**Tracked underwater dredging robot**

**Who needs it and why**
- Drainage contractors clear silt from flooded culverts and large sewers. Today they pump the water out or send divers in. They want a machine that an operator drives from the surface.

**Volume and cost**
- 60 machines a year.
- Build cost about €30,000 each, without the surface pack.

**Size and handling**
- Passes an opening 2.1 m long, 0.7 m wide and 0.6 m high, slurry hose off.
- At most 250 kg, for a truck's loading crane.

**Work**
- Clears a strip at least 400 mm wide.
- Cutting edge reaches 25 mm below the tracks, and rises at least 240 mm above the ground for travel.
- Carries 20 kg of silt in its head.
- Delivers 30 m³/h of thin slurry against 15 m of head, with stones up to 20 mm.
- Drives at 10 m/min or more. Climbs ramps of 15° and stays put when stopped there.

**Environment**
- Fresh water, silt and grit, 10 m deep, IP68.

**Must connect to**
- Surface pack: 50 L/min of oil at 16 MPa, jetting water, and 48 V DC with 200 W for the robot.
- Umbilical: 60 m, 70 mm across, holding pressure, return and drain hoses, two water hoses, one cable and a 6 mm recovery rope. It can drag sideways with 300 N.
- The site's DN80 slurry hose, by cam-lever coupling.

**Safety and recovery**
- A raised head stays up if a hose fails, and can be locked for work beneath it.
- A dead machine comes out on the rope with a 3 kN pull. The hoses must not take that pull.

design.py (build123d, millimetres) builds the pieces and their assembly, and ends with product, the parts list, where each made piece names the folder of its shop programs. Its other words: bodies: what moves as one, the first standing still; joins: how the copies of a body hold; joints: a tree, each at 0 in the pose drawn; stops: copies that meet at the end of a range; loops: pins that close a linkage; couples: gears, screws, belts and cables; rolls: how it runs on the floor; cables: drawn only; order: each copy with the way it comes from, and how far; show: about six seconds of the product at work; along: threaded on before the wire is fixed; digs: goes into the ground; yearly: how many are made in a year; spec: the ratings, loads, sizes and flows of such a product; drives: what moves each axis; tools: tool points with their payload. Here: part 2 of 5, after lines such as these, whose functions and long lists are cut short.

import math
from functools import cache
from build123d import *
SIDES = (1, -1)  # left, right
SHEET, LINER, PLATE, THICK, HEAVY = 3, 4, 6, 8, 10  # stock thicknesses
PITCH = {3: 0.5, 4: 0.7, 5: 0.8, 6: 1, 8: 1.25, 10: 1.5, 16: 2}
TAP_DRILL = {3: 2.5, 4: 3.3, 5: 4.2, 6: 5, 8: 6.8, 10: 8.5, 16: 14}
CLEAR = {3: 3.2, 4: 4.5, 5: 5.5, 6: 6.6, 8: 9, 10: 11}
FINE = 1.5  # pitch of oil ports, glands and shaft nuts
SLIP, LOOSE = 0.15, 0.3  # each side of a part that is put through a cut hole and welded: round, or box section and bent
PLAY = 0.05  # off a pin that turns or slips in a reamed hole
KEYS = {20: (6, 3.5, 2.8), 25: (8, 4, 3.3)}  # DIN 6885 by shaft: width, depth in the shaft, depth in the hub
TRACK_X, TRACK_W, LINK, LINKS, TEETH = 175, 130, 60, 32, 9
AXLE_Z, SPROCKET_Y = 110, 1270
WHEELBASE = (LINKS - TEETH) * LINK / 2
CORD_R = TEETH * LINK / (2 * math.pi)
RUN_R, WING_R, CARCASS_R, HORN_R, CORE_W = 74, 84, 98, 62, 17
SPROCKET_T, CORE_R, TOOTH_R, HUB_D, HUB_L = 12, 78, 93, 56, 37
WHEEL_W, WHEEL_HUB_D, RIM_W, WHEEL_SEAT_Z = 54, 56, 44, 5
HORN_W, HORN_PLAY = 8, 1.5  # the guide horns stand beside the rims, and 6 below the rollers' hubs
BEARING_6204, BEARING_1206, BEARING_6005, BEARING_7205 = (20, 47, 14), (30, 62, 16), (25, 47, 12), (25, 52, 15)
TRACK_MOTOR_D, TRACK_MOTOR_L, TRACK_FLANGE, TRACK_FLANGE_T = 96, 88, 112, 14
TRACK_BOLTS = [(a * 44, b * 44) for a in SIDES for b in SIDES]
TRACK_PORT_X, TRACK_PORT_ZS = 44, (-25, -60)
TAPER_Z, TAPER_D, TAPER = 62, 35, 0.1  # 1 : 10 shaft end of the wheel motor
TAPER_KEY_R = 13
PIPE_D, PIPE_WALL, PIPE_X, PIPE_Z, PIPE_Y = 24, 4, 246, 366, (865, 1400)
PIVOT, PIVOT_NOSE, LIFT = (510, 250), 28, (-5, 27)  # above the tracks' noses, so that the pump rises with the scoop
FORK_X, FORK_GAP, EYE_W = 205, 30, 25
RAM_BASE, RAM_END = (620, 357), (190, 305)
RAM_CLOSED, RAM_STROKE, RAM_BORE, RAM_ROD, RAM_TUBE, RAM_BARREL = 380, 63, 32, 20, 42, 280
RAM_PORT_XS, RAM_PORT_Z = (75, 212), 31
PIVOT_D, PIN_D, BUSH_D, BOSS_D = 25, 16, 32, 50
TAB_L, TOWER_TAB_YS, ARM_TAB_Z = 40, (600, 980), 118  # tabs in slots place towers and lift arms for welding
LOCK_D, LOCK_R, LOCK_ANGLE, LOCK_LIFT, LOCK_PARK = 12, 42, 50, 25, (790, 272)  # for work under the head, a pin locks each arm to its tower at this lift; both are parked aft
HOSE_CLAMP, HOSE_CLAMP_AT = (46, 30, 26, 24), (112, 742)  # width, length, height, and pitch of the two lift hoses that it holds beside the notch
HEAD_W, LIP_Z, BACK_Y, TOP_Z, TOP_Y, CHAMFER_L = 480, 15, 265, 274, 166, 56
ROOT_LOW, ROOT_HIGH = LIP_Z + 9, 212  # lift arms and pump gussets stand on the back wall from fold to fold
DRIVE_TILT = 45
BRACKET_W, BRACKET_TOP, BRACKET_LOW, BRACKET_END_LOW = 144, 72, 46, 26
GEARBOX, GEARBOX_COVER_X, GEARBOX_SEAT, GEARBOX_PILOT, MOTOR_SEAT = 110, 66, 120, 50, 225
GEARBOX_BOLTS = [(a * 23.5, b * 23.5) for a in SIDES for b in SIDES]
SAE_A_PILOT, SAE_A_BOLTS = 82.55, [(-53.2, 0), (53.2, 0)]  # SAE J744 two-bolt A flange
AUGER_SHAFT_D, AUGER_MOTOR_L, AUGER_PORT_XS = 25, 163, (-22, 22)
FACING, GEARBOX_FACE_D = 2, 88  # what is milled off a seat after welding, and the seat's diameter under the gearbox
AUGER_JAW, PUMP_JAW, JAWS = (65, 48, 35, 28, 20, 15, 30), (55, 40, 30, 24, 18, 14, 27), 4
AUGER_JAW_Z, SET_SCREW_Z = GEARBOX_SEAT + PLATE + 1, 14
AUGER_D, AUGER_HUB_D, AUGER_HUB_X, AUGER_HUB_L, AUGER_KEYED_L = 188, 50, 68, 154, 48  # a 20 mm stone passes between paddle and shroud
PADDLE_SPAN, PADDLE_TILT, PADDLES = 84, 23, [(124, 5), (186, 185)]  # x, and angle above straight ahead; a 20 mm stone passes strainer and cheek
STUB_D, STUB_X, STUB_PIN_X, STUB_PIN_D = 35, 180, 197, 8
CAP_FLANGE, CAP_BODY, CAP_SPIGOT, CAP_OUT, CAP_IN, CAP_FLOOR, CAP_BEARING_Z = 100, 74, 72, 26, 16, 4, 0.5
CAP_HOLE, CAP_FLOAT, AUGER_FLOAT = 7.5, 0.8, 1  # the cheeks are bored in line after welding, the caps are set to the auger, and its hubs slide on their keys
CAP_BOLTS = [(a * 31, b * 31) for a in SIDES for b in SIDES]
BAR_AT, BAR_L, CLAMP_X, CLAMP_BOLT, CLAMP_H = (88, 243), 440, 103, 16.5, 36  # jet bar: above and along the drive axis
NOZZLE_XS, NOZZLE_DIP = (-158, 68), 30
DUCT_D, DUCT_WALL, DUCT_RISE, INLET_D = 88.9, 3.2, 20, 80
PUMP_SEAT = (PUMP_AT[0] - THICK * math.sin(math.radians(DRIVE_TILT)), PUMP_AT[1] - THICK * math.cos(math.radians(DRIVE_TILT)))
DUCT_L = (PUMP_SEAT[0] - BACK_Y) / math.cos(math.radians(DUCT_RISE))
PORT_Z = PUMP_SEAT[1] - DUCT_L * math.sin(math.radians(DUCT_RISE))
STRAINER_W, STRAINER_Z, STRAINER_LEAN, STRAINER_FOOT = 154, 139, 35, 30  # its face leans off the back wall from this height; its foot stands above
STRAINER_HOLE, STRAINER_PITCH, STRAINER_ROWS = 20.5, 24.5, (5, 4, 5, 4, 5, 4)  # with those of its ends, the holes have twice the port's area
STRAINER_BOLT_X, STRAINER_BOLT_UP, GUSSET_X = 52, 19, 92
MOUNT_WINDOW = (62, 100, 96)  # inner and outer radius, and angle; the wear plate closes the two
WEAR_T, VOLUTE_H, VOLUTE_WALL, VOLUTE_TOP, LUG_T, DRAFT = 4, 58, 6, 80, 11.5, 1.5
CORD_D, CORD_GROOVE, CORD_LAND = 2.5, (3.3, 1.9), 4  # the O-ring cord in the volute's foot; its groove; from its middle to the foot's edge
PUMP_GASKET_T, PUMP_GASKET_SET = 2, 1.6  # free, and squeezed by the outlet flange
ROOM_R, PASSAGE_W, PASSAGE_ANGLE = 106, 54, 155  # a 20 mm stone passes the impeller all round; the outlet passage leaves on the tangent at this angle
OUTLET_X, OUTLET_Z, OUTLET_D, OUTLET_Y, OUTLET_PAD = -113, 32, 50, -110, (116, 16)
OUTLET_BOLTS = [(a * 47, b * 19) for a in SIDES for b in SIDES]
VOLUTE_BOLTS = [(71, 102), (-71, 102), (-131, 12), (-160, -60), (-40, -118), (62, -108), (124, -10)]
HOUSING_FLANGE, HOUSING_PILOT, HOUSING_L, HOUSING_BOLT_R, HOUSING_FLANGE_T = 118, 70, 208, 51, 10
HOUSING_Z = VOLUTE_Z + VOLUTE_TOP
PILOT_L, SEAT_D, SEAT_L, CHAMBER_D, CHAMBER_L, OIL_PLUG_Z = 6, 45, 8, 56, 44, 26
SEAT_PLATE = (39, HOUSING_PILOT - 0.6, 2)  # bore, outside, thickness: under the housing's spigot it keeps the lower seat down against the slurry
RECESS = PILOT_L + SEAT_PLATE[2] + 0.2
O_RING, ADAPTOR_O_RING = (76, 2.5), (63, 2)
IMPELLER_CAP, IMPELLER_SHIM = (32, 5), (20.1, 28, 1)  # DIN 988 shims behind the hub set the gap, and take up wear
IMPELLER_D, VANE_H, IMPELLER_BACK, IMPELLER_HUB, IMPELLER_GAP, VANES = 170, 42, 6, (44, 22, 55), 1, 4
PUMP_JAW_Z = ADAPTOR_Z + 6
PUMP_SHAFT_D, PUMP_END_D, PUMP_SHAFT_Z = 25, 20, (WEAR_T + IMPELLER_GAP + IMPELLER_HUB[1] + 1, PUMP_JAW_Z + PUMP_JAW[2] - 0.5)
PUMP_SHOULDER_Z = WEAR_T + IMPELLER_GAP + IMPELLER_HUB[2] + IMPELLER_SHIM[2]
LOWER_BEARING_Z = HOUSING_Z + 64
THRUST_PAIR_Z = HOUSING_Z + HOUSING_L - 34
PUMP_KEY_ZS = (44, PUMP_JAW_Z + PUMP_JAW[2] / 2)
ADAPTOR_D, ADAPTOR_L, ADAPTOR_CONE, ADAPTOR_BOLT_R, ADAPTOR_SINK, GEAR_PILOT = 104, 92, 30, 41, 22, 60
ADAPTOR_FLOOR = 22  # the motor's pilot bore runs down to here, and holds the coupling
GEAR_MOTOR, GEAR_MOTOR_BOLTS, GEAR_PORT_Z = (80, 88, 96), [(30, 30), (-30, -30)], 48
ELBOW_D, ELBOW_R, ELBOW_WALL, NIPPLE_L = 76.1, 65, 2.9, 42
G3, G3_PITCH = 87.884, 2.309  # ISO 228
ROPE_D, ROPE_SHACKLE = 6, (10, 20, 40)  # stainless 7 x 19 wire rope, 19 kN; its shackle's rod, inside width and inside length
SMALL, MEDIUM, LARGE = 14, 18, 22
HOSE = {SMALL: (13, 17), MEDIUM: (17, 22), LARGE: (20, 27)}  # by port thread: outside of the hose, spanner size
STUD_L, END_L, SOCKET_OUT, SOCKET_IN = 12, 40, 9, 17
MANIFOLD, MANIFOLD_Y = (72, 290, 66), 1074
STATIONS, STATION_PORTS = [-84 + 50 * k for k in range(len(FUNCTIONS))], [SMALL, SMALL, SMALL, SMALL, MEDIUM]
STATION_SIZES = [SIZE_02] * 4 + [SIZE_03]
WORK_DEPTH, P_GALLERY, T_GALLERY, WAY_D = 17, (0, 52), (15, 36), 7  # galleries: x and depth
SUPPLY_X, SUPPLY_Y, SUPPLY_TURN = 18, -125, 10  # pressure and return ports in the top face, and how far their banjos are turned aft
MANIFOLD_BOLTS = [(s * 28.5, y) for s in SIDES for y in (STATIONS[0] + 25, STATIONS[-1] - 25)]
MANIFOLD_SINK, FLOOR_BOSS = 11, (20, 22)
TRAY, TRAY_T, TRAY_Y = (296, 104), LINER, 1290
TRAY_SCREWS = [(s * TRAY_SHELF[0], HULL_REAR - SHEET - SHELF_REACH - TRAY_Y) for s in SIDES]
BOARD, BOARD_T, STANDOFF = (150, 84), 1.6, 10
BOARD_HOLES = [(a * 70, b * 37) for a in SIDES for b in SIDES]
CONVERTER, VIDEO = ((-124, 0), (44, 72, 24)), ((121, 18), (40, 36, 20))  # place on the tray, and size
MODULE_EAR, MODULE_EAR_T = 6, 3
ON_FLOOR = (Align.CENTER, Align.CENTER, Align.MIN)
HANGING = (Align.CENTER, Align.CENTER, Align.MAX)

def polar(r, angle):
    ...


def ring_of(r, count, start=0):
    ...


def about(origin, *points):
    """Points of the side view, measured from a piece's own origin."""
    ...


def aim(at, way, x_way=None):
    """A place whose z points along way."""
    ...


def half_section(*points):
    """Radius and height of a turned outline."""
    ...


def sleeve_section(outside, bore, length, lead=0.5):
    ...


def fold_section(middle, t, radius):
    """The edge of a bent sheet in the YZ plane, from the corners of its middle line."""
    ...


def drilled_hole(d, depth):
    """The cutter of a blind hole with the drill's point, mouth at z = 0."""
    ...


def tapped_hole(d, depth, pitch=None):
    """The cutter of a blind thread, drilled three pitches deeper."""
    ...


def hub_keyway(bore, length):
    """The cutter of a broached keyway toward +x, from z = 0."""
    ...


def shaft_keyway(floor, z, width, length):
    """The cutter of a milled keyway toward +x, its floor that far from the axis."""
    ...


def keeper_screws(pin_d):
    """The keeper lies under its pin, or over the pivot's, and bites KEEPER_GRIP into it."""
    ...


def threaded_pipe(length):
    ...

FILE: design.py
def make_lift_arm():  # about the pivot
    end, knee = PIVOT[0] + 30, (440, 202)
    with BuildPart() as arm:
        with BuildSketch() as outline:
            Polygon(*about(PIVOT, (BACK_Y, ROOT_LOW), knee, (end, PIVOT[1] - 22), (end, PIVOT[1] + 39), (BACK_Y, ROOT_HIGH)), align=None)
            fillet(outline.vertices().group_by(Axis.X)[-1], 29)
            fillet(outline.vertices().sort_by_distance(about(PIVOT, knee)[0])[0], 80)
            with Locations(*about(PIVOT, (BACK_Y, ARM_TAB_Z))):
                Rectangle(LINER, TAB_L, align=(Align.MAX, Align.CENTER))
            SlotCenterPoint(polar(LOCK_R / 2, LOCK_ANGLE), polar(LOCK_R, LOCK_ANGLE), 30)  # the lobe for the lock pin
            with Locations(polar(LOCK_R, LOCK_ANGLE)):
                Circle(LOCK_D / 2 + 2 * LOOSE, mode=Mode.SUBTRACT)
            Circle(BOSS_D / 2 - 3 + SLIP, mode=Mode.SUBTRACT)
            with BuildSketch(mode=Mode.SUBTRACT) as window:
                Polygon(*about(PIVOT, (290, 86), (402, 200), (402, 224), (290, 192)), align=None)
                fillet(window.vertices(), 12)
        extrude(amount=THICK / 2, both=True)
    return arm.part


def make_pivot_boss():
    r, bore, end = BOSS_D / 2, BUSH_D / 2, EYE_W / 2
    with BuildPart() as boss:
        revolve(half_section((bore + 0.5, -end), (r - 0.5, -end), (r, 0.5 - end), (r, -THICK / 2), (r - 3, -THICK / 2), (r - 3, end - 1), (r - 4, end), (bore + 0.5, end), (bore, end - 0.5), (bore, 0.5 - end)), Axis.Z)
    return boss.part


def make_head_lug():  # about the rod's pin
    with BuildPart() as lug:
        with BuildSketch() as outline:
            Polygon(*about(RAM_END, (TOP_Y, TOP_Z), (BACK_Y - CHAMFER_L, TOP_Z), (BACK_Y - 24, TOP_Z - CHAMFER_L + 24), (BACK_Y - 18, TOP_Z - CHAMFER_L + 30), (RAM_END[0] + 16, RAM_END[1] + 21), (TOP_Y + 2, RAM_END[1] + 21)), align=None)
            fillet(outline.vertices().group_by(Axis.Y)[-1], 16)
            Circle(PIN_D / 2, mode=Mode.SUBTRACT)
            with Locations(*keeper_screws(PIN_D)):
                Circle(3, mode=Mode.SUBTRACT)
        extrude(amount=THICK / 2, both=True)
    return lug.part


BRACKET_HALF = (BRACKET_W - SHEET) / 2
BRACKET_FOLD = [(-BRACKET_HALF, -BRACKET_LOW), (-BRACKET_HALF, BRACKET_TOP - SHEET / 2), (BRACKET_HALF, BRACKET_TOP - SHEET / 2), (BRACKET_HALF, -BRACKET_LOW)]


def make_drive_bracket():  # x up the drive's axis; its sides reach down beside the gearbox
    end, nose, relief = MOTOR_SEAT - HEAVY, 25, BRACKET_TOP - 9
    with BuildPart() as bracket:
        extrude(fold_section(BRACKET_FOLD, SHEET, SHEET), end, dir=(1, 0, 0))
        with BuildSketch(Plane.XZ):
            Polygon((nose, relief), (nose, 34), (GEARBOX_SEAT - 10, -BRACKET_LOW), (GEARBOX_SEAT + 10, -BRACKET_LOW), (end, -BRACKET_END_LOW), (end, 90), (GEARBOX_SEAT - 5, 90), (GEARBOX_SEAT - 5, relief), align=None)
        extrude(amount=BRACKET_W, both=True, mode=Mode.INTERSECT)
    return bracket.part


def make_gearbox_plate():  # z = 0 is the gearbox's seat
    with BuildPart() as plate:
        with BuildSketch() as outline:
            with Locations((0, BRACKET_LOW)):
                Rectangle(BRACKET_W - 2 * SHEET, BRACKET_LOW + BRACKET_TOP - SHEET, align=(Align.CENTER, Align.MAX))
            chamfer(outline.vertices().group_by(Axis.Y)[0], 5)
            Circle(GEARBOX_PILOT / 2, mode=Mode.SUBTRACT)
            with Locations(*GEARBOX_BOLTS):
                Circle(CLEAR[8] / 2, mode=Mode.SUBTRACT)
        extrude(outline.sketch, PLATE)
        extrude(outline.sketch, -FACING)
        Cylinder(GEARBOX_FACE_D / 2, FACING, align=HANGING, mode=Mode.SUBTRACT)
    return plate.part


CLAMP_HOLES = [(s * CLAMP_X, k * CLAMP_BOLT - BAR_AT[0]) for s in SIDES for k in SIDES]


def make_motor_plate():  # its two ears carry the jet bar
    half = [(14, 52), (BRACKET_W / 2, BRACKET_END_LOW + 2), (BRACKET_W / 2, -56), (CLAMP_X + 16, -56), (CLAMP_X + 16, -116), (CLAMP_X - 16, -116), (CLAMP_X - 16, -BRACKET_TOP - 4), (BRACKET_W / 2, -BRACKET_TOP)]
    with BuildPart() as plate:
        with BuildSketch() as outline:
            Polygon(*half[::-1], *[(-x, y) for x, y in half], align=None)
            fillet(outline.vertices(), 5)
            Circle(SAE_A_PILOT / 2, mode=Mode.SUBTRACT)
            with Locations(*SAE_A_BOLTS):
                Circle(5, mode=Mode.SUBTRACT)
            with Locations(*CLAMP_HOLES):
                Circle(3, mode=Mode.SUBTRACT)
        extrude(amount=-HEAVY)
    return plate.part


DUCT_MITRES = (DUCT_RISE, DUCT_RISE - DRIVE_TILT)


def make_suction_duct():
    with BuildPart() as duct:
        with BuildSketch(Plane.YZ.offset(-DUCT_D)):
            Circle(DUCT_D / 2)
            Circle(DUCT_D / 2 - DUCT_WALL, mode=Mode.SUBTRACT)
        extrude(amount=DUCT_L + 2 * DUCT_D)
        for x, mitre, keep in zip((0, DUCT_L), DUCT_MITRES, (Keep.TOP, Keep.BOTTOM)):
            split(bisect_by=Plane(origin=(x, 0, 0), z_dir=(*polar(1, -mitre), 0)), keep=keep)
    return duct.part


def make_pump_gusset():
    slope = lambda z: (sum(PUMP_SEAT) - z, z)  # on the mount's underside
    with BuildPart() as gusset:
        with BuildSketch():
            Polygon(*about((BACK_Y, PORT_Z), (BACK_Y, ROOT_LOW), slope(90), slope(158), (BACK_Y, ROOT_HIGH)), align=None)
        extrude(amount=LINER / 2, both=True)
    return gusset.part


def spiral(grow):
    """The volute's round room and its outlet passage, grown all round."""
    r, end = ROOM_R + grow, OUTLET_Y + OUTLET_PAD[1] - grow
    outer, inner = (OUTLET_X + s * (PASSAGE_W / 2 + grow) for s in (-1, 1))
    leave, tongue = polar(r, PASSAGE_ANGLE), (inner, -math.sqrt(r ** 2 - inner ** 2))
    bend = (outer, leave[1] + (leave[0] - outer) / math.tan(math.radians(PASSAGE_ANGLE)))
    with BuildSketch() as outline:
        with BuildLine():
            ThreePointArc(tongue, (r, 0), leave)
            Polyline(leave, bend, (outer, end), (inner, end), tongue)
        make_face()
    return outline.sketch


def volute_outline(stock=0):
    """The volute's wall and outlet pad on its open face; stock lies on the pad."""
    with BuildSketch() as outline:
        add(spiral(VOLUTE_WALL + 1.5))
        with Locations((OUTLET_X, OUTLET_Y - stock)):
            Rectangle(OUTLET_PAD[0], OUTLET_PAD[1] + 8 + stock, align=(Align.CENTER, Align.MIN))
        Rectangle(-OUTLET_X, -OUTLET_Y - 20, align=(Align.MAX, Align.MAX))  # fills the crotch behind the tongue
        fillet([v for v in outline.vertices() if v.Y < -1], 3)
    return outline.sketch


def room_outline():
    with BuildSketch() as outline:
        add(spiral(1.5))
        fillet([v for v in outline.vertices() if v.Y < -1], 6)
    return outline.sketch


def cord_line(grow=0):
    """The middle of the cord's groove, round the room and past the tongue, grown all round."""
    r, end = ROOM_R + VOLUTE_WALL + grow, OUTLET_Y + OUTLET_PAD[1] - VOLUTE_WALL - grow
    outer, leave, meet = OUTLET_X - PASSAGE_W / 2 - VOLUTE_WALL - grow, polar(r, PASSAGE_ANGLE), (-math.sqrt(r ** 2 - end ** 2), end)
    bend = (outer, leave[1] + (leave[0] - outer) / math.tan(math.radians(PASSAGE_ANGLE)))
    with BuildSketch() as outline:
        with BuildLine():
            ThreePointArc(meet, (r, 0), leave)
            Polyline(leave, bend, (outer, end), meet)
        make_face()
        for corner, radius in ((bend, 10 + grow), ((outer, end), 10 + grow), (meet, 20 - grow)):
            fillet(outline.vertices().sort_by_distance(corner)[0], radius)
    return outline.sketch


def volute_lugs(grow=0):
    with BuildSketch() as lugs:
        for x, y in VOLUTE_BOLTS:
            SlotCenterPoint((x * 0.96, y * 0.96), (x, y), 24 + 2 * grow)
    return lugs.sketch


def pump_plate(t, hole):
    with BuildPart() as plate:
        with BuildSketch():
            add([volute_outline(), cord_line(CORD_LAND), volute_lugs()])
            Circle(INLET_D / 2, mode=Mode.SUBTRACT)
            with Locations(*VOLUTE_BOLTS):
                Circle(hole / 2, mode=Mode.SUBTRACT)
        extrude(amount=t)
    return plate.part


def make_pump_mount():
    inner, outer, span = MOUNT_WINDOW
    with BuildPart() as mount:
        add(pump_plate(THICK, 8))
        with BuildSketch() as windows:
            with PolarLocations(0, 2, 90):
                Polygon((0, 0), polar(2 * outer, -span / 2), polar(2 * outer, span / 2), align=None)
            Circle(outer, mode=Mode.INTERSECT)
            Circle(inner, mode=Mode.SUBTRACT)
            fillet(windows.vertices(), 12)
            with Locations((-124, -72)):
                Circle(18)
        extrude(amount=THICK, mode=Mode.SUBTRACT)
    return mount.part


def make_wear_plate():
    return pump_plate(WEAR_T, CLEAR[8])


# The strainer is drawn on its face: x runs down it from the fold under its foot, and z = 0 is its outside
LEAN_COS, LEAN_SIN = polar(1, STRAINER_LEAN)
STRAINER_FOLD = [(s * (STRAINER_W - LINER) / 2, z) for s, z in ((-1, -80), (-1, -LINER / 2), (1, -LINER / 2), (1, -80))]
STRAINER_DROP = STRAINER_Z - LIP_Z - LINER
STRAINER_SPAN = (9, (STRAINER_DROP - 2 * LINER * LEAN_SIN) / LEAN_COS)  # of the folds of its ends
FOOT_W, FOOT_PLACE = STRAINER_W - 4 * LINER, Rot(0, STRAINER_LEAN, 0)
FOOT_TOP = (FOOT_PLACE * Pos(-STRAINER_FOOT, 0, -LINER / 2)).position
FOOT_FOLD = [(FOOT_TOP.X, FOOT_TOP.Z), (-LINER / 2 * math.tan(math.radians(STRAINER_LEAN / 2)), -LINER / 2), (STRAINER_SPAN[0], -LINER / 2)]
FOOT_BOLTS = [(-STRAINER_BOLT_UP, s * STRAINER_BOLT_X) for s in SIDES]


def strainer_trough():  # a perforated face with two perforated ends, which bear on the shroud's floor and wall
    (start, end), deep, row = STRAINER_SPAN, -2 * LINER, STRAINER_PITCH * math.sin(math.radians(60))
    on_wall = lambda drop: (drop * LEAN_COS - LINER * LEAN_SIN, -drop * LEAN_SIN - LINER * LEAN_COS)
    on_floor = lambda ahead: (STRAINER_DROP * LEAN_COS + ahead * LEAN_SIN, ahead * LEAN_COS - STRAINER_DROP * LEAN_SIN)
    with BuildPart() as trough:
        extrude(fold_section(STRAINER_FOLD, LINER, LINER), end, dir=(1, 0, 0))
        with BuildSketch(Plane.XZ):
            Polygon((start, 1), (start, on_wall((start + LINER * LEAN_SIN) / LEAN_COS)[1]), on_wall(STRAINER_DROP - 8), on_floor(8 - LINER), (end, deep), (end, 1), align=None)
        extrude(amount=STRAINER_W, both=True, mode=Mode.INTERSECT)
        with BuildSketch():
            for k, count in enumerate(STRAINER_ROWS):
                with Locations((21 + k * row, 0)):
                    with GridLocations(0, STRAINER_PITCH, 1, count):
                        Circle(STRAINER_HOLE / 2)
        extrude(amount=-LINER, mode=Mode.SUBTRACT)
        with BuildSketch(Plane.XZ):
            with Locations(*[(83 + k * STRAINER_PITCH, -28) for k in (-1, 0, 1)], (83 + STRAINER_PITCH / 2, -28 - row)):
                Circle(STRAINER_HOLE / 2)
        extrude(amount=STRAINER_W, both=True, mode=Mode.SUBTRACT)
    return trough.part


def make_inlet_strainer():  # its round holes pass only what the pump passes, and silt slides off its face
    with BuildPart() as strainer:
        extrude(Rot(0, 0, -90) * fold_section(FOOT_FOLD, LINER, LINER), FOOT_W / 2, both=True)
        with Locations(*[FOOT_PLACE * Pos(x, y) for x, y in FOOT_BOLTS]):
            Hole(CLEAR[6] / 2)
        add(strainer_trough())
    return strainer.part


# ---- Auger


def make_auger_hub():  # keyed on the gearbox's shaft; the stub shaft is pinned in its far end
    r, bore, wide = AUGER_HUB_D / 2, AUGER_SHAFT_D / 2, STUB_D / 2
    with BuildPart() as hub:
        revolve(half_section((bore + 0.5, 0), (r - 1, 0), (r, 1), (r, AUGER_HUB_L - 1), (r - 1, AUGER_HUB_L), (wide + 1, AUGER_HUB_L), (wide, AUGER_HUB_L - 1), (wide, AUGER_KEYED_L), (bore, AUGER_KEYED_L), (bore, 0.5)), Axis.Z)
        add(hub_keyway(AUGER_SHAFT_D, AUGER_KEYED_L), mode=Mode.SUBTRACT)
        with Locations((0, 0, STUB_PIN_X - AUGER_HUB_X)):
            Cylinder(STUB_PIN_D / 2, 2 * AUGER_HUB_D, rotation=(90, 0, 0), mode=Mode.SUBTRACT)
    return hub.part


def make_auger_paddle():  # a flat sector, welded on at its pitch
    seat = 40  # follows the slanted cut through the hub
    with BuildPart() as paddle:
        with BuildSketch() as outline:
            Polygon((0, 0), polar(2 * AUGER_D, -PADDLE_SPAN / 2), polar(2 * AUGER_D, PADDLE_SPAN / 2), align=None)
            Circle(AUGER_D / 2, mode=Mode.INTERSECT)
            fillet(outline.vertices().group_by(Axis.X)[-1], 6)
            with Locations((AUGER_HUB_D / 2 + 0.1 - seat, 0)):
                Circle(seat, mode=Mode.SUBTRACT)
        extrude(amount=PLATE / 2, both=True)
    return paddle.part


STUB_SHOULDER = HEAD_W / 2 + CAP_BEARING_Z - STUB_X
STUB_GROOVE = (28.6, 1.6, STUB_SHOULDER + BEARING_1206[2])  # DIN 471 30 x 1.5
STUB_L = STUB_GROOVE[2] + 4.5


def make_stub_shaft():
    r, journal, (groove, wide, flank) = (STUB_D - PLAY) / 2, BEARING_1206[0] / 2, STUB_GROOVE
    with BuildPart() as stub:
        revolve(half_section((0, 0), (r - 1.2, 0), (r, 3), (r, STUB_SHOULDER), (journal, STUB_SHOULDER), (journal, flank), (groove / 2, flank), (groove / 2, flank + wide),
                             (journal, flank + wide), (journal, STUB_L - 0.5), (journal - 0.5, STUB_L), (0, STUB_L)), Axis.Z)
        with Locations((0, 0, STUB_PIN_X - STUB_X)):
            Cylinder(STUB_PIN_D / 2, 2 * STUB_D, rotation=(90, 0, 0), mode=Mode.SUBTRACT)
    return stub.part


def make_bearing_cap():  # z = 0 bears on the cheek
    bore, seat, flange, body, spigot = BEARING_1206[1] / 2, CAP_BEARING_Z + BEARING_1206[2], CAP_FLANGE / 2, CAP_BODY / 2, CAP_SPIGOT / 2
    with BuildPart() as cap:
        revolve(half_section((bore + 1, -CAP_IN), (spigot - 1, -CAP_IN), (spigot, 1 - CAP_IN), (spigot, 0), (flange, 0), (flange, THICK - 1), (flange - 1, THICK), (body, THICK), (body, CAP_OUT - 4),
                             (body - 4, CAP_OUT), (0, CAP_OUT), (0, CAP_OUT - CAP_FLOOR), (bore - 6, CAP_OUT - CAP_FLOOR), (bore - 6, seat), (bore, seat), (bore, 1.5 - CAP_IN)), Axis.Z)
        with Locations(*CAP_BOLTS):
            Hole(CAP_HOLE / 2)
    return cap.part


def make_jet_bar():
    with BuildPart() as bar:
        add(threaded_pipe(BAR_L))
        with Locations(*[aim((0, 0, z), (1, 0, 0)) for z in NOZZLE_XS]):
            Cylinder(5, PIPE_D, align=ON_FLOOR, mode=Mode.SUBTRACT)  # M10 x 1
    return bar.part



HOUSING_BOLTS = ring_of(HOUSING_BOLT_R, 6)
ADAPTOR_BOLTS = ring_of(ADAPTOR_BOLT_R, 4)
O_RING_GROOVE = (O_RING[0] - 1, O_RING[0] + 6.5, 1.9)
OUTLET_HOLES = [(OUTLET_X + x, OUTLET_Y, OUTLET_Z + z) for x, z in OUTLET_BOLTS]
OUTLET_THREAD, HOUSING_THREAD, OUTLET_STOCK, SPOT_FACE = 14, 12, 4, 18


def volute_room(below):
    """The room that the core leaves, from below the open face."""
    with BuildPart() as room:
        with BuildSketch(Plane.XY.offset(-below)):
            add(room_outline())
        extrude(amount=below + VOLUTE_H)
        draft(room.faces().filter_by(Plane.XY, reverse=True), Plane.XY, DRAFT)
        fillet(room.faces().sort_by(Axis.Z)[-1].edges(), 3)
    return room.part


@cache
def volute_body(stock=0):
    """Solid, as the pattern is; stock lies on the open face and on the boss."""
    top, boss, grow = VOLUTE_H + VOLUTE_WALL, HOUSING_FLANGE / 2, stock * math.tan(math.radians(DRAFT))
    with BuildPart() as body:
        extrude(Pos(0, 0, -stock) * volute_outline(OUTLET_STOCK), top + stock, dir=(0, 0, 1))
        draft(body.faces().filter_by(Plane.XY, reverse=True), Plane.XY, DRAFT)
        for foot, high in ((cord_line(CORD_LAND + grow), 8), (volute_lugs(grow), LUG_T + 1.5)):
            extrude(Pos(0, 0, -stock) * foot, high + stock, dir=(0, 0, 1), taper=DRAFT)
        revolve(half_section((0, top), (boss + 6, top), (boss + 3, top + 3), (boss + 1, VOLUTE_TOP + stock), (0, VOLUTE_TOP + stock)), Axis.Z)
    return body.part


def make_volute():
    with BuildPart() as volute:
        add(volute_body())
        add(volute_room(1), mode=Mode.SUBTRACT)
        with Locations((0, 0, VOLUTE_TOP)):
            Cylinder(HOUSING_PILOT / 2, RECESS, align=HANGING, mode=Mode.SUBTRACT)
            Cylinder(SEAT_D / 2, RECESS + SEAT_L, align=HANGING, mode=Mode.SUBTRACT)
            Cylinder(PUMP_SHAFT_D / 2 + 2.5, VOLUTE_TOP, align=HANGING, mode=Mode.SUBTRACT)
            with Locations(*HOUSING_BOLTS):
                add(tapped_hole(6, HOUSING_THREAD), mode=Mode.SUBTRACT)
        with BuildSketch(Plane.XY.offset(VOLUTE_TOP)):
            Circle(O_RING_GROOVE[1] / 2)
            Circle(O_RING_GROOVE[0] / 2, mode=Mode.SUBTRACT)
        extrude(amount=-O_RING_GROOVE[2], mode=Mode.SUBTRACT)
        with BuildSketch():
            add(cord_line(CORD_GROOVE[0] / 2))
            add(cord_line(-CORD_GROOVE[0] / 2), mode=Mode.SUBTRACT)
        extrude(amount=CORD_GROOVE[1], mode=Mode.SUBTRACT)
        with Locations(*[(x, y, LUG_T + 2) for x, y in VOLUTE_BOLTS]):
            CounterBoreHole(CLEAR[8] / 2, SPOT_FACE / 2, 2)
        with Locations(aim((OUTLET_X, OUTLET_Y, OUTLET_Z), (0, -1, 0), (1, 0, 0))):
            Box(OUTLET_PAD[0] + 4, 2 * VOLUTE_TOP, OUTLET_STOCK + 1, align=ON_FLOOR, mode=Mode.SUBTRACT)
            Cylinder(OUTLET_D / 2, OUTLET_PAD[1] + 4, align=HANGING, mode=Mode.SUBTRACT)
        with Locations(*[aim(at, (0, -1, 0)) for at in OUTLET_HOLES]):
            add(tapped_hole(8, OUTLET_THREAD), mode=Mode.SUBTRACT)
    return volute.part


@cache
def impeller_casting(stock=0):
    """Four backswept vanes under a back plate; stock lies on vane tips, rim and hub."""
    (hub, hub_low, hub_high), back = IMPELLER_HUB, VANE_H + IMPELLER_BACK
    with BuildPart() as impeller:
        with BuildSketch(Plane.XY.offset(VANE_H)):
            for turn in range(0, 360, 360 // VANES):
                SlotArc(ThreePointArc(*[polar(r, turn + a) for r, a in ((37, 0), (60, -42), (IMPELLER_D / 2 - 8, -70))], mode=Mode.PRIVATE), 9)
        extrude(amount=-VANE_H - stock, taper=DRAFT)
        r = IMPELLER_D / 2 + stock
        revolve(half_section((0, hub_low - stock), (hub / 2 - 3, hub_low - stock), (hub / 2, VANE_H - 4), (hub / 2 + 4, VANE_H), (r, VANE_H), (r + stock / 8, back + stock),
                             (hub / 2 + stock, back + stock), (hub / 2 + stock * 0.8, hub_high + stock), (0, hub_high + stock)), Axis.Z)
        underside = impeller.faces().filter_by(Plane.XY).filter_by_position(Axis.Z, VANE_H - 0.1, VANE_H + 0.1)[0]
        fillet([edge for wire in underside.inner_wires() if len(wire.edges()) > 1 for edge in wire.edges()], 2.5)
    return impeller.part


def make_impeller():
    with BuildPart() as impeller:
        add(impeller_casting())
        Hole(PUMP_END_D / 2)
        add(hub_keyway(PUMP_END_D, IMPELLER_HUB[2]), mode=Mode.SUBTRACT)
    return impeller.part


def make_impeller_cap():
    with BuildPart() as cap:
        revolve(sleeve_section(IMPELLER_CAP[0], CLEAR[8], IMPELLER_CAP[1]), Axis.Z)
    return cap.part


PUMP_NUT_Z = THRUST_PAIR_Z + 2 * BEARING_7205[2]
PUMP_THREAD = (PUMP_NUT_Z - 1, PUMP_JAW_Z)  # M25 x 1.5; the coupling's hub is clamped on its end
PUMP_KEY, IMPELLER_THREAD, HUB_THREAD = (6, 25), 24, 18  # the bolts in both ends of the shaft are set with thread lock
PUMP_KEY_R = PUMP_END_D / 2 - KEYS[PUMP_END_D][1]


def make_pump_shaft():
    (low, high), end, r, collar = PUMP_SHAFT_Z, (PUMP_END_D - 0.02) / 2, PUMP_SHAFT_D / 2, 15
    lower = LOWER_BEARING_Z + BEARING_6005[2]
    with BuildPart() as shaft:
        revolve(half_section((0, low), (end - 0.5, low), (end, low + 0.5), (end, PUMP_SHOULDER_Z), (r - 0.7, PUMP_SHOULDER_Z), (r, PUMP_SHOULDER_Z + 2), (r, lower), (collar, lower), (collar, THRUST_PAIR_Z),
                             (r, THRUST_PAIR_Z), (r, PUMP_THREAD[1] - 1), (r - 1, PUMP_THREAD[1]), (end, PUMP_THREAD[1]), (end, high - 1), (end - 1, high), (0, high)), Axis.Z)
        for z in PUMP_KEY_ZS:
            add(shaft_keyway(PUMP_KEY_R, z, *PUMP_KEY), mode=Mode.SUBTRACT)
        with Locations(aim((0, 0, low), (0, 0, -1))):
            add(tapped_hole(8, IMPELLER_THREAD), mode=Mode.SUBTRACT)
        with Locations((0, 0, high)):
            add(tapped_hole(8, HUB_THREAD), mode=Mode.SUBTRACT)
    return shaft.part


def make_seat_plate():
    return make_ring(*SEAT_PLATE)


HOUSING_COLLAR, COLLAR_L = ADAPTOR_BOLT_R + 6, 23
HOUSING_SKIN = [(36, HOUSING_FLANGE_T), (36, 48), (30, 60), (30, HOUSING_L - COLLAR_L - 19), (HOUSING_COLLAR, HOUSING_L - COLLAR_L)]  # as cast
HOUSING_LAND = (20, CHAMBER_L - RECESS + SEAT_L, LOWER_BEARING_Z - HOUSING_Z - 0.3)  # radius, from, to


def make_bearing_housing():  # z = 0 bears on the volute; oil chamber below, greased bearings above
    pilot, flange, chamber, (land, land_low, land_high) = (HOUSING_PILOT - PLAY) / 2, HOUSING_FLANGE / 2, CHAMBER_D / 2, HOUSING_LAND
    lower, upper, seat = BEARING_6005[1] / 2, BEARING_7205[1] / 2, THRUST_PAIR_Z - HOUSING_Z
    with BuildPart() as housing:
        revolve(half_section((chamber, -PILOT_L), (pilot - 1, -PILOT_L), (pilot, 1 - PILOT_L), (pilot, 0), (flange, 0), (flange, HOUSING_FLANGE_T), *HOUSING_SKIN, (HOUSING_COLLAR, HOUSING_L),
                             (upper + 0.5, HOUSING_L), (upper, HOUSING_L - 0.5), (upper, seat), (lower + 0.5, seat), (lower, seat - 1), (lower, land_high), (land, land_high), (land, land_low),
                             (SEAT_D / 2, land_low), (SEAT_D / 2, land_low - SEAT_L), (chamber, land_low - SEAT_L)), Axis.Z)
        with Locations(*HOUSING_BOLTS):
            Hole(CLEAR[6] / 2)
        with Locations(*[(x, y, HOUSING_L) for x, y in ADAPTOR_BOLTS]):
            add(tapped_hole(6, HOUSING_THREAD + 1), mode=Mode.SUBTRACT)
        with Locations(aim((0, 0, OIL_PLUG_Z), (0, -1, 0))):
            Cylinder(5, flange, align=ON_FLOOR, mode=Mode.SUBTRACT)  # M10 x 1 oil plug
    return housing.part


GEAR_MOTOR_THREAD = 18
ADAPTOR_GROOVE = (ADAPTOR_O_RING[0] - 0.5, ADAPTOR_O_RING[0] + 5, 1.5)


def adaptor_section():
    r, spigot, bore = ADAPTOR_D / 2, (BEARING_7205[1] - PLAY) / 2, 22
    return half_section((bore, -3.9), (spigot - 0.5, -3.9), (spigot, -3.4), (spigot, 0), (HOUSING_COLLAR + 1, 0), (r, ADAPTOR_CONE), (r, ADAPTOR_L - 1), (r - 1, ADAPTOR_L),
                        (GEAR_PILOT / 2, ADAPTOR_L), (GEAR_PILOT / 2, ADAPTOR_FLOOR), (bore, ADAPTOR_FLOOR))


def make_motor_adaptor():  # its spigot keeps the thrust bearings in; an O-ring in each face lies inside the screws
    with BuildPart() as adaptor:
        revolve(adaptor_section(), Axis.Z)
        for z in (0, ADAPTOR_L):
            with BuildSketch(Plane.XY.offset(z)):
                Circle(ADAPTOR_GROOVE[1] / 2)
                Circle(ADAPTOR_GROOVE[0] / 2, mode=Mode.SUBTRACT)
            extrude(amount=ADAPTOR_GROOVE[2], both=True, mode=Mode.SUBTRACT)
        with Locations(*[(x, y, ADAPTOR_L) for x, y in ADAPTOR_BOLTS]):
            CounterBoreHole(CLEAR[6] / 2, 5.5, ADAPTOR_SINK)
        with Locations(*[(x, y, ADAPTOR_L) for x, y in GEAR_MOTOR_BOLTS]):
            add(tapped_hole(10, GEAR_MOTOR_THREAD), mode=Mode.SUBTRACT)
    return adaptor.part


def outlet_plate(t, height):
    with BuildPart() as plate:
        with BuildSketch():
            RectangleRounded(OUTLET_PAD[0], height, 14)
            Circle(OUTLET_D / 2 + 1, mode=Mode.SUBTRACT)
            with Locations(*OUTLET_BOLTS):
                Circle(CLEAR[8] / 2, mode=Mode.SUBTRACT)
        extrude(amount=t)
    return plate.part


def make_outlet_gasket():
    return outlet_plate(PUMP_GASKET_T, 2 * OUTLET_Z)


def make_outlet_flange():
    return outlet_plate(THICK, 88)


NIPPLE_THREAD = (20, NIPPLE_L)


def make_outlet_nipple():  # G 3 male, ISO 228
    r, bore, weld = G3 / 2, ELBOW_D / 2 - ELBOW_WALL, ELBOW_D / 2
    with BuildPart() as nipple:
        revolve(half_section((bore, 0), (weld, 0), (weld, NIPPLE_THREAD[0] - 5), (r, NIPPLE_THREAD[0]), (r, NIPPLE_L - 2), (r - 2, NIPPLE_L), (bore, NIPPLE_L)), Axis.Z)
    return nipple.part


# ---- Valve block and electrics


def manifold_holes():
    """Every way in the block: mouth, outward normal, drill, depth, and thread (diameter, pitch, depth) if it has one."""
    half_w, half_l, top, up = MANIFOLD[0] / 2, MANIFOLD[1] / 2, MANIFOLD[2], (0, 0, 1)
    holes = []
    for y, port, size in zip(STATIONS, STATION_PORTS, STATION_SIZES):
        ports = size["ports"]
        holes += [((a, y + b, top), up, TAP_DRILL[5], 13, (5, PITCH[5], 10)) for a, b in size["screws"]]
        for name, depth in (("A", WORK_DEPTH + 2), ("B", WORK_DEPTH + 2), ("P", P_GALLERY[1]), ("T", T_GALLERY[1] + 2)):
            holes.append(((ports[name][0], y + ports[name][1], top), up, size["way"], depth, None))
        for s in SIDES:
            mouth = (s * half_w, y, top - WORK_DEPTH)
            holes += [(mouth, (s, 0, 0), port - FINE, STUD_L + 5.5, (port, FINE, STUD_L + 2)), (mouth, (s, 0, 0), WAY_D, half_w - abs(ports["B" if s > 0 else "A"][0]), None)]
        holes.append(((half_w, y + ports["T"][1], top - T_GALLERY[1]), (1, 0, 0), 9, half_w + 1, (10, 1, 10)))
    for s, (x, depth) in zip((-1, 1), (P_GALLERY, T_GALLERY)):
        mouth = (s * SUPPLY_X, SUPPLY_Y, top)
        holes += [(mouth, up, LARGE - FINE, STUD_L + 5.5, (LARGE, FINE, STUD_L + 2)), (mouth, up, SMALL - FINE, depth + 2, None)]
        holes += [((x, end * half_l, top - depth), (0, end, 0), SMALL - FINE, half_l + 1, (SMALL, FINE, 12)) for end in SIDES]
    holes.append(((-half_w, SUPPLY_Y, top - P_GALLERY[1]), (-1, 0, 0), SMALL - FINE, half_w + 1, (SMALL, FINE, 12)))
    return holes


def make_manifold():
    with BuildPart() as block:
        Box(*MANIFOLD, align=ON_FLOOR)
        ways = []
        for mouth, normal, d, depth, thread in manifold_holes():
            ways.append(aim(mouth, normal) * drilled_hole(d, depth).solid())
            if thread:
                ways.append(Solid.make_cylinder(thread[0] / 2, thread[2], Plane(origin=mouth, z_dir=-Vector(normal))))
        add(ways, mode=Mode.SUBTRACT)
        with Locations(*[(x, y, MANIFOLD[2]) for x, y in MANIFOLD_BOLTS]):
            CounterBoreHole(CLEAR[6] / 2, 5.5, MANIFOLD_SINK)
    return block.part


MODULE_HOLES = [(x, y + s * (size[1] / 2 + MODULE_EAR)) for (x, y), size in (CONVERTER, VIDEO) for s in SIDES]
STANDOFF_D = 4.2


def make_electronics_tray():
    with BuildPart() as tray:
        with BuildSketch():
            RectangleRounded(*TRAY, 8)
            for spots, d in ((TRAY_SCREWS, CLEAR[8]), (BOARD_HOLES, STANDOFF_D), (MODULE_HOLES, 4)):
                with Locations(*spots):
                    Circle(d / 2, mode=Mode.SUBTRACT)
        extrude(amount=TRAY_T)
    return tray.part


def make_valve_driver_board():
    with BuildPart() as board:
        with BuildSketch():
            Rectangle(*BOARD)
            with Locations(*BOARD_HOLES):
                Circle(CLEAR[3] / 2, mode=Mode.SUBTRACT)
        extrude(amount=BOARD_T)
    return board.part


# ---- Bought units


def track_spot(run):
    """The place on the cord line that far ahead of the sprocket's lowest point; its y points out of the loop."""
    half_turn, end = math.pi * CORD_R, WHEELBASE / 2
    side, run = divmod(run, WHEELBASE + half_turn)
    turn = math.degrees(max(run - WHEELBASE, 0) / CORD_R)
    return Rot(0, 0, 180 * side) * Pos(end - min(run, WHEELBASE), 0) * Rot(0, 0, 180 - turn) * Pos(0, CORD_R)

def make_track():  # rubber over steel cords and cores
    tread, carcass, run, horn = (r - CORD_R for r in (AXLE_Z, CARCASS_R, RUN_R, HORN_R))
    with BuildPart() as link:
        for s in SIDES:
            with BuildSketch(Plane.XY.offset(s * 12)):  # tread bar
                Polygon((-12, carcass - 3), (12, carcass - 3), (7, tread), (-7, tread), align=None)
            extrude(amount=s * (TRACK_W / 2 - 12))
            with BuildSketch(Plane.XY.offset(s * (RIM_W / 2 + HORN_PLAY))):  # guide horn
                Polygon((-12, run + 3), (-5, horn), (5, horn), (12, run + 3), align=None)
            extrude(amount=s * HORN_W)
    with BuildPart() as track:
        for inner, width in ((WING_R, TRACK_W), (RUN_R, RIM_W + 2 * (HORN_PLAY + HORN_W) + 1)):
            with BuildSketch():
                SlotCenterToCenter(WHEELBASE, 2 * CARCASS_R)
                SlotCenterToCenter(WHEELBASE, 2 * inner, mode=Mode.SUBTRACT)
            extrude(amount=width / 2, both=True)
        with BuildSketch():  # the cores lie bare in a channel for the sprocket
            SlotCenterToCenter(WHEELBASE, 2 * CORE_R)
        extrude(amount=SPROCKET_T / 2 + 2.5, both=True, mode=Mode.SUBTRACT)
        with Locations(*[track_spot((k + 0.5) * LINK) for k in range(LINKS)]):
            add(link.part)
        with Locations(*[track_spot(k * LINK) for k in range(LINKS)]):  # the sprocket's teeth enter between the cores
            Box(LINK - CORE_W, 34, SPROCKET_T + 5, mode=Mode.SUBTRACT)
    return track.part


def rotor_section(shaft, low, high, rotor, play=0):
    """A motor's shaft from low to high with its rotor (diameter, from, to); with play, the room for it."""
    r, big = shaft / 2 + play, rotor[0] / 2 + play
    return half_section((0, low), (r, low), (r, rotor[1] - play), (big, rotor[1] - play), (big, rotor[2] + play), (r, rotor[2] + play), (r, high), (0, high))


TRACK_ROTOR, TRACK_NOSE, TRACK_KEY_Z = (60, -70, -42), 56, TAPER_Z + 18


def make_track_motor_housing():  # z = 0 bears on the rail
    with BuildPart() as housing:
        Cylinder(TRACK_MOTOR_D / 2, TRACK_MOTOR_L, align=HANGING)
        split(bisect_by=Plane.YZ.offset(TRACK_PORT_X), keep=Keep.BOTTOM)
        with BuildSketch():
            RectangleRounded(TRACK_FLANGE, TRACK_FLANGE, 12)
            with Locations(*TRACK_BOLTS):
                Circle(CLEAR[10] / 2, mode=Mode.SUBTRACT)
        extrude(amount=TRACK_FLANGE_T)
        revolve(half_section((0, 0), (42, 0), (40, TRACK_NOSE - 6), (32, TRACK_NOSE), (0, TRACK_NOSE)), Axis.Z)
        revolve(rotor_section(TAPER_D, -76, TRACK_NOSE, TRACK_ROTOR, 0.05), Axis.Z, mode=Mode.SUBTRACT)
        with Locations(*[aim((TRACK_PORT_X, 0, z), (1, 0, 0)) for z in TRACK_PORT_ZS]):
            Cylinder(SMALL / 2, STUD_L + 1, align=HANGING, mode=Mode.SUBTRACT)
    return housing.part


def make_track_motor_shaft():
    nose = TAPER_Z + HUB_L - 1
    with BuildPart() as shaft:
        revolve(rotor_section(TAPER_D, -75, TAPER_Z, TRACK_ROTOR), Axis.Z)
        revolve(half_section((0, TAPER_Z), (TAPER_D / 2, TAPER_Z), ((TAPER_D - TAPER * (HUB_L - 1)) / 2, nose), (10, nose), (10, nose + 25), (9, nose + 26), (0, nose + 26)), Axis.Z)
        add(shaft_keyway(TAPER_KEY_R, TRACK_KEY_Z, 8, 32), mode=Mode.SUBTRACT)
    return shaft.part


AUGER_ROTOR, AUGER_KEY_R = (66, 100, 125), AUGER_SHAFT_D / 2 - KEYS[AUGER_SHAFT_D][1]
AUGER_MOTOR_KEY_Z, GEARBOX_KEY_Z, GEARBOX_KEY_X = -26, AUGER_JAW_Z + 18, 92


def make_auger_motor_housing():  # z = 0 bears on the motor plate
    with BuildPart() as housing:
        Cylinder((SAE_A_PILOT - PLAY) / 2, 6, align=HANGING)
        with BuildSketch():
            Circle(47)
            SlotCenterToCenter(2 * SAE_A_BOLTS[1][0], 28)
            with Locations(*SAE_A_BOLTS):
                Circle(CLEAR[10] / 2, mode=Mode.SUBTRACT)
        extrude(amount=15)
        Cylinder(42, 80, align=ON_FLOOR)
        with BuildSketch(Plane.XY.offset(80)):  # gear set and end cover
            RectangleRounded(98, 94, 16)
        extrude(amount=AUGER_MOTOR_L - 80)
        chamfer(housing.faces().sort_by(Axis.Z)[-1].edges(), 3)
        revolve(rotor_section(AUGER_SHAFT_D, -6, 135, AUGER_ROTOR, 0.05), Axis.Z, mode=Mode.SUBTRACT)
        with Locations(*[(x, 0, AUGER_MOTOR_L) for x in AUGER_PORT_XS]):
            Cylinder(SMALL / 2, STUD_L + 2, align=HANGING, mode=Mode.SUBTRACT)
    return housing.part


def make_auger_motor_shaft():
    with BuildPart() as shaft:
        revolve(rotor_section(AUGER_SHAFT_D - 0.02, -45, 134, AUGER_ROTOR), Axis.Z)
        add(shaft_keyway(AUGER_KEY_R, AUGER_MOTOR_KEY_Z, 8, 32), mode=Mode.SUBTRACT)
    return shaft.part


BEVEL = (40, 26)  # the cones of the gear pair, outside and inside


def make_gearbox_housing():  # x along the auger, z up its neck
    half = GEARBOX / 2
    with BuildPart() as housing:
        Box(GEARBOX, GEARBOX, GEARBOX)
        chamfer(housing.edges().filter_by(Axis.X), 8)
        Cylinder(48, 2 * GEARBOX_COVER_X - 10, rotation=(0, 90, 0))
        Cylinder(30, 2 * GEARBOX_COVER_X, rotation=(0, 90, 0))
        with Locations((0, 0, half)):
            Box(100, 92, 8, align=ON_FLOOR)
        revolve(half_section((0, half), (34, half), (30, half + 14), (30, GEARBOX_SEAT - 18), (43, GEARBOX_SEAT - 14), (43, GEARBOX_SEAT), ((GEARBOX_PILOT - PLAY) / 2, GEARBOX_SEAT),
                             ((GEARBOX_PILOT - PLAY) / 2, GEARBOX_SEAT + PLATE), (0, GEARBOX_SEAT + PLATE)), Axis.Z)
        for z, way in ((half + 8, 6), (-half, -6)):  # heads of the cover bolts
            with BuildSketch(Plane.XY.offset(z)):
                with GridLocations(84, 76, 2, 2):
                    RegularPolygon(6.5, 6, major_radius=False)
            extrude(amount=way)
        with BuildSketch(Plane.YZ):
            with PolarLocations(40, 4, 45):
                RegularPolygon(5, 6, major_radius=False)
        extrude(amount=GEARBOX_COVER_X - 1, both=True)
        Box(96, 92, 92, mode=Mode.SUBTRACT)  # oil room
        Cylinder(15.05, 2 * GEARBOX_COVER_X, rotation=(0, 90, 0), mode=Mode.SUBTRACT)
        revolve(rotor_section(AUGER_SHAFT_D, 0, AUGER_JAW_Z, (47, 62, 100), 0.05), Axis.Z, mode=Mode.SUBTRACT)
        with Locations(*[(x, y, GEARBOX_SEAT) for x, y in GEARBOX_BOLTS]):
            Cylinder(4, 13, align=HANGING, mode=Mode.SUBTRACT)
    return housing.part


def bevel_section():
    big, small = BEVEL
    return half_section((0, small + 0.5), (small, small + 0.5), (big, big + 0.5), (big - 4, big + 4), (0, big + 4))


def make_gearbox_input_shaft():
    with BuildPart() as shaft:
        revolve(rotor_section(AUGER_SHAFT_D - 0.02, BEVEL[0], AUGER_JAW_Z + AUGER_JAW[2], (47, 62, 100)), Axis.Z)
        revolve(bevel_section(), Axis.Z)
        add(shaft_keyway(AUGER_KEY_R, GEARBOX_KEY_Z, 8, 32), mode=Mode.SUBTRACT)
    return shaft.part


def make_gearbox_output_shaft():  # along z
    with BuildPart() as shaft:
        Cylinder((AUGER_SHAFT_D - 0.02) / 2, 2 * (AUGER_HUB_X + AUGER_KEYED_L - 4))
        Cylinder(15, 2 * (AUGER_HUB_X - AUGER_FLOAT))
        Cylinder(19, 95.8)
        revolve(bevel_section(), Axis.Z)
        for s in SIDES:
            add(shaft_keyway(AUGER_KEY_R, s * GEARBOX_KEY_X, 8, 32), mode=Mode.SUBTRACT)
    return shaft.part


GEAR_ROTOR, GEAR_KEY_Z, GEAR_DRAIN_Z = (40, 34, 60), -23, 80


def make_pump_motor_housing():  # z = 0 bears on the adaptor
    w, d, length = GEAR_MOTOR
    with BuildPart() as housing:
        Cylinder((GEAR_PILOT - PLAY) / 2, 5, align=HANGING)
        for low, high, corner in ((0, 20, 8), (20, length - 26, 12), (length - 26, length, 8)):  # flange, gear case, end cover
            with BuildSketch(Plane.XY.offset(low)):
                RectangleRounded(w, d, corner)
            extrude(amount=high - low)
        revolve(rotor_section(PUMP_END_D, -5, 76, GEAR_ROTOR, 0.05), Axis.Z, mode=Mode.SUBTRACT)
        with Locations(*GEAR_MOTOR_BOLTS):
            Hole(CLEAR[10] / 2)
        with Locations(*[aim((s * w / 2, 0, GEAR_PORT_Z), (s, 0, 0)) for s in SIDES]):
            Cylinder(MEDIUM / 2, STUD_L + 2, align=HANGING, mode=Mode.SUBTRACT)
        with Locations(aim((0, -d / 2, GEAR_DRAIN_Z), (0, -1, 0))):
            Cylinder(SMALL / 2, STUD_L + 2, align=HANGING, mode=Mode.SUBTRACT)
    return housing.part


def make_pump_motor_shaft():
    with BuildPart() as shaft:
        revolve(rotor_section(PUMP_END_D - 0.02, -38, 75, GEAR_ROTOR), Axis.Z)
        add(shaft_keyway(PUMP_KEY_R, GEAR_KEY_Z, *PUMP_KEY), mode=Mode.SUBTRACT)
    return shaft.part


def spider_outline(jaw):
    outside, *_, hole = jaw
    with BuildSketch() as outline:
        Circle(hole / 2 + 3)
        with PolarLocations(0, 2 * JAWS):
            Rectangle(outside, outside / 7, align=(Align.MIN, Align.CENTER))
        Circle(outside / 2, mode=Mode.INTERSECT)
    return outline.sketch


def make_jaw_spider(jaw):  # its lobes are crowned, so that the hubs may stand 0.2 and 0.9 degrees out of line
    *_, width, hole = jaw
    with BuildPart() as spider:
        extrude(spider_outline(jaw), width / 2, both=True)
        Hole(hole / 2)
    return spider.part


def set_screw_place(r):
    """On a coupling's hub, a quarter turn from its keyway."""
    return aim((0, r, SET_SCREW_Z), (0, 1, 0))


def make_jaw_hub(jaw, bore):  # z = 0 is its back
    outside, hub, length, neck, gap, width, _ = jaw
    with BuildPart() as half:
        revolve(half_section((bore / 2 + 0.3, 0), (hub / 2 - 1, 0), (hub / 2, 1), (hub / 2, neck), (outside / 2, neck), (outside / 2, length), (bore / 2, length), (bore / 2, 0.3)), Axis.Z)
        with BuildSketch(Plane.XY.offset(length)):
            with PolarLocations(0, JAWS):
                Polygon((0, 0), (outside, 0), polar(outside, 180 / JAWS), align=None)
            Circle(outside / 2, mode=Mode.INTERSECT)
            add(spider_outline(jaw), mode=Mode.SUBTRACT)
        extrude(amount=(gap + width) / 2)
        add(hub_keyway(bore, length), mode=Mode.SUBTRACT)
        with Locations(set_screw_place(0)):
            Cylinder(3, hub, align=ON_FLOOR, mode=Mode.SUBTRACT)
    return half.part


RAM_PISTON = (82, 61)  # its foot when closed, and its length with the stop tube


def ram_eye(x, way):
    with BuildPart() as eye:
        with BuildSketch(Plane.XZ):
            with Locations((x, 0)):
                Circle(PIN_D)
                with Locations((way * 11, 0)):
                    Rectangle(22, 24)
                Circle(PIN_D / 2 + 0.05, mode=Mode.SUBTRACT)
        extrude(amount=EYE_W / 2, both=True)
    return eye.part


def make_cylinder_barrel():  # the foot's pin lies along y, the rod points to +x
    with BuildPart() as barrel:
        with BuildSketch(Plane.XY):
            Polygon((22, 0), (22, 12), (54, 12), (62, RAM_TUBE / 2), (RAM_BARREL - 45, RAM_TUBE / 2), (RAM_BARREL - 45, 24), (RAM_BARREL - 2, 24), (RAM_BARREL, 22), (RAM_BARREL, RAM_ROD / 2 + 0.05),
                    (sum(RAM_PISTON) + RAM_STROKE, RAM_ROD / 2 + 0.05), (sum(RAM_PISTON) + RAM_STROKE, RAM_BORE / 2), (RAM_PISTON[0], RAM_BORE / 2), (RAM_PISTON[0], 0), align=None)
        revolve(axis=Axis.X)
        add(ram_eye(0, 1))
        with Locations(*[(x, 0, RAM_PORT_Z) for x in RAM_PORT_XS]):
            Cylinder(11, 14, align=HANGING)
            Cylinder(SMALL / 2, STUD_L + 1, align=HANGING, mode=Mode.SUBTRACT)
    return barrel.part


def make_cylinder_rod():
    with BuildPart() as rod:
        with BuildSketch(Plane.XY):
            Polygon((RAM_PISTON[0], 0), (RAM_PISTON[0], RAM_BORE / 2 - 0.05), (sum(RAM_PISTON), RAM_BORE / 2 - 0.05), (sum(RAM_PISTON), RAM_ROD / 2), (RAM_CLOSED - 20, RAM_ROD / 2), (RAM_CLOSED - 20, 0), align=None)
        revolve(axis=Axis.X)
        add(ram_eye(RAM_CLOSED, -1))
    return rod.part


def make_weld_elbow():  # starts along -y at the origin and ends along +z
    with BuildPart() as elbow:
        with BuildSketch(Plane.XZ):
            Circle(ELBOW_D / 2)
            Circle(ELBOW_D / 2 - ELBOW_WALL, mode=Mode.SUBTRACT)
        revolve(axis=Axis((0, 0, ELBOW_R), (-1, 0, 0)), revolution_arc=90)
    return elbow.part


def make_cam_adaptor():  # DN80 type A, G 3 female
    with BuildPart() as adaptor:
        revolve(half_section((G3 / 2, 0), (53, 0), (56, 3), (56, 15), (50, 20), (50, 30), (45.7, 30), (45.7, 44), (41, 49), (41, 55), (45.7, 60), (45.7, 74), (37, 74), (37, 22), (G3 / 2, 22)), Axis.Z)
    return adaptor.part


def make_cam_coupler():  # DN80 type C with its hose shank, locked on the adaptor
    barbs = [point for z in (135, 155, 175) for point in ((37, z), (39, z + 1), (39, z + 6), (37, z + 14))]
    with BuildPart() as coupler:
        revolve(half_section((45.9, 31), (53, 31), (53, 38), (51, 40), (51, 84), (53, 86), (53, 94), (44, 104), (44, 116), (37, 120), *barbs, (36, 205), (33, 205), (33, 74), (45.9, 74)), Axis.Z)
        for s in SIDES:  # cam levers, folded down
            with BuildSketch(Plane.YZ):
                Polygon(*[(s * y, z) for y, z in ((41.2, 50), (47, 42), (62, 42), (64, 58), (60, 122), (54, 122), (54, 64), (47, 61), (41.2, 54))[::s]], align=None)
            extrude(amount=7, both=True)
    return coupler.part


def make_seal_seat():
    with BuildPart() as seat:
        revolve(sleeve_section(SEAT_D, PUMP_SHAFT_D + 1.5, SEAT_L), Axis.Z)
    return seat.part


def make_seal_rotor():  # two sprung faces back to back
    r = PUMP_SHAFT_D / 2
    with BuildPart() as rotor:
        revolve(half_section((r, 0), (18, 0), (18, 3), (21, 3), (21, 13), (18, 13), (18, CHAMBER_L - 13), (21, CHAMBER_L - 13), (21, CHAMBER_L - 3), (18, CHAMBER_L - 3), (18, CHAMBER_L), (r, CHAMBER_L)), Axis.Z)
    return rotor.part


def make_pipe_clamp_half():  # DIN 3015-1; it stands on z = 0 and the pipe lies along x
    with BuildPart() as half:
        Box(30, 50, CLAMP_H / 2 - 0.5, align=ON_FLOOR)
        chamfer(half.edges().filter_by(Axis.Z), 3)
        with Locations((0, 0, CLAMP_H / 2)):
            Cylinder(PIPE_D / 2, 30, rotation=(0, 90, 0), mode=Mode.SUBTRACT)
        with GridLocations(0, 2 * CLAMP_BOLT, 1, 2):
            Hole(CLEAR[6] / 2)
    return half.part


def make_hose_clamp_half():  # it stands on z = 0 and two hoses lie along y, which it squeezes a little
    wide, long, high, pitch = HOSE_CLAMP
    with BuildPart() as half:
        Box(wide, long, high / 2, align=ON_FLOOR)
        chamfer(half.edges().filter_by(Axis.Z), 3)
        with Locations(*[(s * pitch / 2, 0, high / 2) for s in SIDES]):
            Cylinder(HOSE[SMALL][0] / 2, long, rotation=(90, 0, 0), mode=Mode.SUBTRACT)
        Hole(CLEAR[6] / 2)
    return half.part


LOCK_L, LOCK_CLIP_Z, CLIP_D = 55, -49.5, 3


def make_lock_pin():
    with BuildPart() as pin:
        Cylinder(LOCK_D / 2, LOCK_L, align=HANGING)
        chamfer(pin.edges().group_by(Axis.Z)[0], 1.5)
        Cylinder(10, 4, align=ON_FLOOR)
        with Locations((0, 0, LOCK_CLIP_Z)):
            Cylinder(CLEAR[CLIP_D] / 2, LOCK_D, rotation=(0, 90, 0), mode=Mode.SUBTRACT)
    return pin.part


def make_lock_clip():  # its straight leg lies in the pin, and the other springs over it
    over = (LOCK_D + CLIP_D) / 2
    with BuildPart() as clip:
        with BuildLine():
            FilletPolyline((14, 0), (-36, 0), (-36, 15), (-22, 15), (-12, over), (4, over), (9, 4), (16, 9), radius=4)
        with BuildSketch(Plane.YZ.offset(14)):
            Circle(CLIP_D / 2)
        sweep()
    return clip.part


SHACKLE_LEG_Z = (ROPE_SHACKLE[0] + ROPE_SHACKLE[1]) / 2
SHACKLE_LEG_L = ROPE_SHACKLE[2] + (ROPE_SHACKLE[0] - ROPE_SHACKLE[1]) / 2
